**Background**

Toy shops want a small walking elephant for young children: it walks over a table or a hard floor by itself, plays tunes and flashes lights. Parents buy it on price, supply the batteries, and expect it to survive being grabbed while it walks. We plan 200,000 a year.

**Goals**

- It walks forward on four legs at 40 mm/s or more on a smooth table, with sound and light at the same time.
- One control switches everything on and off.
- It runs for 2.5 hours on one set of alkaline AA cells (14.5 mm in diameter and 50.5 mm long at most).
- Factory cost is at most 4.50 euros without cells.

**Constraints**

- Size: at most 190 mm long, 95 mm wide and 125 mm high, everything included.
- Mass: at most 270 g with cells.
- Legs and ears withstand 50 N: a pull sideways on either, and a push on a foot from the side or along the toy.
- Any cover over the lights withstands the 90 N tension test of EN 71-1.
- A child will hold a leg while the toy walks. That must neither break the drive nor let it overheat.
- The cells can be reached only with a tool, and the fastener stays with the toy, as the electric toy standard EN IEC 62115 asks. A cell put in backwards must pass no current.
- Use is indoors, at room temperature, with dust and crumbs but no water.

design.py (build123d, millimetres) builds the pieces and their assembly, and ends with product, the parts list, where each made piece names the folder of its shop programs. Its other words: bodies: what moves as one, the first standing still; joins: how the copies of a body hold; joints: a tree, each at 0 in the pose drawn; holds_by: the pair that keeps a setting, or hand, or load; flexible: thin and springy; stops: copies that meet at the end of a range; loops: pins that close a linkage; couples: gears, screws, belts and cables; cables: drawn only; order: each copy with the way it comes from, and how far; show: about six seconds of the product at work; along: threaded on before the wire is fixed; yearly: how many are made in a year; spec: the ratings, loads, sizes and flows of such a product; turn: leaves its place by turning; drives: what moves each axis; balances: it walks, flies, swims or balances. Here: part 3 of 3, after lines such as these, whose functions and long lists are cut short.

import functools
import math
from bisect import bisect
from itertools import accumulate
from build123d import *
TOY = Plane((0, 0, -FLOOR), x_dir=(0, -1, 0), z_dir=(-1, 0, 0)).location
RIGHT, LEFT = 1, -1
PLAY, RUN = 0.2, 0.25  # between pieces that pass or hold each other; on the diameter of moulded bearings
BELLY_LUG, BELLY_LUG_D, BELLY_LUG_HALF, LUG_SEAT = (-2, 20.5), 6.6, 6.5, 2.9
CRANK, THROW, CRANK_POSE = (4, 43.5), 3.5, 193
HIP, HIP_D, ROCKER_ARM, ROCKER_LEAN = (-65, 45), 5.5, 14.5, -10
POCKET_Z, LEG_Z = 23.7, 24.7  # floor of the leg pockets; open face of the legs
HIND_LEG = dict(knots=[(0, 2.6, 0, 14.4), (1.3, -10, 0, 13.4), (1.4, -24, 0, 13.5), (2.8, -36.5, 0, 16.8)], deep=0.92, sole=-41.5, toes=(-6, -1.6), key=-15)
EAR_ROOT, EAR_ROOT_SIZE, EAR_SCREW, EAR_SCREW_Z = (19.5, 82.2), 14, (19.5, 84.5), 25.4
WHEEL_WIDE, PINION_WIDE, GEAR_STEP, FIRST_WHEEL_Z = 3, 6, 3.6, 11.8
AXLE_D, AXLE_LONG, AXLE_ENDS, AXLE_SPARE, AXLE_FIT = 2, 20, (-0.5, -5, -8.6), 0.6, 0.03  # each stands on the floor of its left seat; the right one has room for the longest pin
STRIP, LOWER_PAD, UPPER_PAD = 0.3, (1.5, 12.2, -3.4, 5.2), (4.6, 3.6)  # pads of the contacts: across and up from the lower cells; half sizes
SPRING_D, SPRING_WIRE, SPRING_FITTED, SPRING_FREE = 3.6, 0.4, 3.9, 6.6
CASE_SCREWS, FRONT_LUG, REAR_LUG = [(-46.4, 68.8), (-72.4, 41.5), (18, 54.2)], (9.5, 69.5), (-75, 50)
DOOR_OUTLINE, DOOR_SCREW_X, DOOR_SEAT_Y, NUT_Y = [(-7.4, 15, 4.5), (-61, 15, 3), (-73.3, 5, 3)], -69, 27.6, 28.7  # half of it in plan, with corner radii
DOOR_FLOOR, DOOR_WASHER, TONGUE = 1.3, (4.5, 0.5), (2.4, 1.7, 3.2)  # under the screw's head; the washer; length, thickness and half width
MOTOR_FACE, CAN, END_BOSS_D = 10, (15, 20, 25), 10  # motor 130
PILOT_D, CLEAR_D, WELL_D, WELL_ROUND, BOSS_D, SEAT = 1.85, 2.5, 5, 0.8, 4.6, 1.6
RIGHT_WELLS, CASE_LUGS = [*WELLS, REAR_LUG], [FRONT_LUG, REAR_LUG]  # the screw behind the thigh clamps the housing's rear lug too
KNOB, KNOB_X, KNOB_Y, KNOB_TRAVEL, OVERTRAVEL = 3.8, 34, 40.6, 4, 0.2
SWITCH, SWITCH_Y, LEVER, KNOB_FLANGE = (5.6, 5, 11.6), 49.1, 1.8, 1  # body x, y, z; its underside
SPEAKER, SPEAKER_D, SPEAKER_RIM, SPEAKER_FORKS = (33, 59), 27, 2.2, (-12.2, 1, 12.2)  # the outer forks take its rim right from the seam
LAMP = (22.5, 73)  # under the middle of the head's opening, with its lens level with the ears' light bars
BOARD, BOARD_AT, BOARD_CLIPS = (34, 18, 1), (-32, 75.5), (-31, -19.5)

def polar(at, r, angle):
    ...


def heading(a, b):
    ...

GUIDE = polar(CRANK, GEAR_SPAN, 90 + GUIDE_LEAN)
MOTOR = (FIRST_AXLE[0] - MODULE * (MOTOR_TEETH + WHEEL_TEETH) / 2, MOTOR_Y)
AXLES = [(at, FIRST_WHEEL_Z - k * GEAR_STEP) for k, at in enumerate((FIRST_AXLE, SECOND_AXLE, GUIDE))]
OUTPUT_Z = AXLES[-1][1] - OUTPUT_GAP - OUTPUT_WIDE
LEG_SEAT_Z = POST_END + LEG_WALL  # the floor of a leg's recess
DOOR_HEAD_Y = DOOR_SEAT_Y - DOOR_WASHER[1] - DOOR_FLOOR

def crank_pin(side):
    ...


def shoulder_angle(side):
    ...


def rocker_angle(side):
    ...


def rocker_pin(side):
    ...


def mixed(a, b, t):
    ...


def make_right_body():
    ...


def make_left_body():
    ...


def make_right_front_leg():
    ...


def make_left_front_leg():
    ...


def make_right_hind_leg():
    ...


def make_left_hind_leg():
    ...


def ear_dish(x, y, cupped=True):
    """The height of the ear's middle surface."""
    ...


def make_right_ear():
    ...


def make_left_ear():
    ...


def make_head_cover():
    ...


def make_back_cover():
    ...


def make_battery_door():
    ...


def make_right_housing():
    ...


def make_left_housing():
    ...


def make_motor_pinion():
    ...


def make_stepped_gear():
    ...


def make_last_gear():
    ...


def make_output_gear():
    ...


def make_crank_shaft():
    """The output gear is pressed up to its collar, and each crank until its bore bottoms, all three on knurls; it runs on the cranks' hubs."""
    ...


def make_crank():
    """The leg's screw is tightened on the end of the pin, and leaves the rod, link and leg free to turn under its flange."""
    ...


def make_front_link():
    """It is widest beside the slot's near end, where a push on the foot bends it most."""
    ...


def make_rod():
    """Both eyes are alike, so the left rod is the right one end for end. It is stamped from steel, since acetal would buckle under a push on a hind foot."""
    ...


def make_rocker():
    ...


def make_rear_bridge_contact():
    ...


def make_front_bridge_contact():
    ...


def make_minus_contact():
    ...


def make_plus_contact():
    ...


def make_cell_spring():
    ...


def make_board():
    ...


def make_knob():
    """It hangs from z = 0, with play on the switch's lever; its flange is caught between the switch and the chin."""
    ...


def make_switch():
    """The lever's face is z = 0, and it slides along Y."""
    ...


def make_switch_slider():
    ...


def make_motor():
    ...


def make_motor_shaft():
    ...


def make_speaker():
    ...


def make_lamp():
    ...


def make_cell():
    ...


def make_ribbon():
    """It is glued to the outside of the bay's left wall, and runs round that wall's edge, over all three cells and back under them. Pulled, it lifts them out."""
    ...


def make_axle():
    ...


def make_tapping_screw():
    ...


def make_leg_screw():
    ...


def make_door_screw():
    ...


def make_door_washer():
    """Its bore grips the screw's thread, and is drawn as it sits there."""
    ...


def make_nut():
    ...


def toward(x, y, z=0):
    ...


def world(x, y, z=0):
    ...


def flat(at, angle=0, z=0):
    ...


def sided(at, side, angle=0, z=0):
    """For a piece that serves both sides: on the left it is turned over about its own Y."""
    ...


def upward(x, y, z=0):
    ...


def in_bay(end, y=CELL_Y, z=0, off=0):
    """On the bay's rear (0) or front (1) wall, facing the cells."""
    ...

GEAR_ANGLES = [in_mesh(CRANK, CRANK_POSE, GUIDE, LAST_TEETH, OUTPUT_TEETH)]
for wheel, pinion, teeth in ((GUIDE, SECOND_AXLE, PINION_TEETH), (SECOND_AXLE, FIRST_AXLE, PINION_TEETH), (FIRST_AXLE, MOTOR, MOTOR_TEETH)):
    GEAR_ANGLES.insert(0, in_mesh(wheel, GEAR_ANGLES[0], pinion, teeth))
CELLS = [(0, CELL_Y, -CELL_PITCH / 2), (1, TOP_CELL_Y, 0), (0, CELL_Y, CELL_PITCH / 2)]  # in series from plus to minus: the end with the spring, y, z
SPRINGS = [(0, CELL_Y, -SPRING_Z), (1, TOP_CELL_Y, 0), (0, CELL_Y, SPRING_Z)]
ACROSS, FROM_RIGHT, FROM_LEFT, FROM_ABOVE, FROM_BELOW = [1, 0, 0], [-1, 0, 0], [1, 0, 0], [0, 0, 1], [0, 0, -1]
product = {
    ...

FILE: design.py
    "show": [{"move": {"switch": KNOB_TRAVEL}, "seconds": 0.5}, {"light": True, "seconds": 0.5}, {"move": {"crank": 2520}, "seconds": 4.6, "steady": True}, {"move": {"switch": 0}, "seconds": 0.5}],
    "spec": {"size": [None, 170, None], "grams": 247,
             "volts": 4.5, "watts": 2.7, "run_hours": 2.5,
             "loads": [{"on": "Right front leg-1", "newtons": 50, "way": FROM_RIGHT, "at": world(*crank_pin(RIGHT), LEG_SEAT_Z)},  # a child's pull
                       {"on": "Right hind leg-1", "newtons": 50, "way": FROM_RIGHT, "at": world(*HIP, LEG_SEAT_Z)},
                       *({"on": "Left front leg-1", "newtons": 50, "way": way, "at": world(*polar(crank_pin(LEFT), 40, shoulder_angle(LEFT) - 90), -LEG_SEAT_Z)} for way in (FROM_LEFT, toward(1, 0))),  # and push on a foot
                       {"on": "Right ear-1", "newtons": 50, "way": FROM_RIGHT, "at": world(-4, 100, ear_dish(-4, 100))},
                       *({"on": f"{name} cover-1", "newtons": 90, "way": FROM_ABOVE} for name in ("Head", "Back")),  # EN 71-1, tension test
                       {"joint": "crank", "newton_metres": 0.26}]},
}

if __name__ == "__main__":
    gear, crank, link, rod, rocker = make_stepped_gear(), make_crank(), make_front_link(), make_rod(), make_rocker()
    spring, cell, axle = make_cell_spring(), make_cell(), make_axle()
    screw, leg_screw = make_tapping_screw(), make_leg_screw()
    both = (RIGHT, LEFT)
    shoulders, hips = [(crank_pin(s), s, shoulder_angle(s)) for s in both], [(HIP, s, rocker_angle(s)) for s in both]
    assembly = Compound(children=[
        TOY * make_right_body(),  # Right body-1
        TOY * make_left_body(),  # Left body-1
        TOY * make_right_ear(),  # Right ear-1
        TOY * make_left_ear(),  # Left ear-1
        TOY * make_head_cover(),  # Head cover-1
        TOY * make_back_cover(),  # Back cover-1
        TOY * make_battery_door(),  # Battery door-1
        flat(crank_pin(RIGHT), shoulder_angle(RIGHT), LEG_Z) * make_right_front_leg(),  # Right front leg-1
        flat(crank_pin(LEFT), shoulder_angle(LEFT), -LEG_Z) * make_left_front_leg(),  # Left front leg-1
        flat(HIP, rocker_angle(RIGHT) - HIND_LEG["key"], LEG_Z) * make_right_hind_leg(),  # Right hind leg-1
        flat(HIP, rocker_angle(LEFT) - HIND_LEG["key"], -LEG_Z) * make_left_hind_leg(),  # Left hind leg-1
        TOY * make_right_housing(),  # Right housing-1
        TOY * make_left_housing(),  # Left housing-1
        flat(MOTOR, 0, MOTOR_FACE) * make_motor(),  # Motor-1
        flat(MOTOR, 0, MOTOR_FACE) * make_motor_shaft(),  # Motor shaft-1
        flat(MOTOR, GEAR_ANGLES[0], FIRST_WHEEL_Z - 0.1) * make_motor_pinion(),  # Motor pinion-1
        *[flat(at, angle, z) * gear for (at, z), angle in zip(AXLES[:2], GEAR_ANGLES[1:])],  # Stepped gear
        flat(GUIDE, GEAR_ANGLES[3], AXLES[2][1]) * make_last_gear(),  # Last gear-1
        *[flat(at, 0, z) * axle for (at, _), z in zip(AXLES, AXLE_ENDS)],  # Gear axle
        flat(CRANK, CRANK_POSE, OUTPUT_Z) * make_output_gear(),  # Output gear-1
        flat(CRANK, CRANK_POSE) * make_crank_shaft(),  # Crank shaft-1
        *[sided(CRANK, s, CRANK_POSE) * crank for s in both],  # Crank
        *[sided(mixed(crank_pin(s), rocker_pin(s), 0.5), s, heading(rocker_pin(s), crank_pin(s))) * rod for s in both],  # Rod
        *[sided(*joint) * link for joint in shoulders],  # Front link
        *[sided(*joint) * rocker for joint in hips],  # Rocker
        in_bay(0) * make_rear_bridge_contact(),  # Rear bridge contact-1
        in_bay(1) * make_front_bridge_contact(),  # Front bridge contact-1
        in_bay(0) * make_minus_contact(),  # Minus contact-1
        in_bay(1) * make_plus_contact(),  # Plus contact-1
        *[in_bay(*at, STRIP) * spring for at in SPRINGS],  # Cell spring
        TOY * make_ribbon(),  # Pull ribbon-1
        *[in_bay(*at, STRIP + SPRING_FITTED) * cell for at in CELLS],  # Cell
        upward(*BOARD_AT) * make_board(),  # Board-1
        upward(KNOB_X, SWITCH_Y) * make_switch(),  # Switch-1
        upward(KNOB_X, SWITCH_Y, -KNOB_TRAVEL / 2) * make_switch_slider(),  # Switch slider-1
        upward(KNOB_X, SWITCH_Y - 0.1, -KNOB_TRAVEL / 2) * make_knob(),  # Knob-1
        upward(*SPEAKER) * make_speaker(),  # Speaker-1
        upward(*LAMP) * make_lamp(),  # Head lamp-1
        *[flat(at, 0, z) * screw for at, z in [*((at, SEAT) for at in RIGHT_WELLS), (BELLY_LUG, LUG_SEAT)]],  # Body screw
        *[flat(at, 0, SEAT) * screw for at in CASE_SCREWS],  # Housing screw
        flat(FRONT_LUG) * screw,  # Mount screw-1
        *[sided(*joint, z) * leg_screw for joints, z in ((shoulders, LEG_SEAT_Z + PLAY), (hips, LEG_SEAT_Z)) for joint in joints],  # Leg screw
        *[sided(EAR_SCREW, s, 0, EAR_SCREW_Z) * screw for s in both],  # Ear screw
        upward(DOOR_SCREW_X, DOOR_HEAD_Y) * Rot(180, 0, 0) * make_door_screw(),  # Door screw-1
        upward(DOOR_SCREW_X, DOOR_SEAT_Y - DOOR_WASHER[1]) * make_door_washer(),  # Door washer-1
        upward(DOOR_SCREW_X, NUT_Y) * make_nut(),  # Door nut-1
    ])
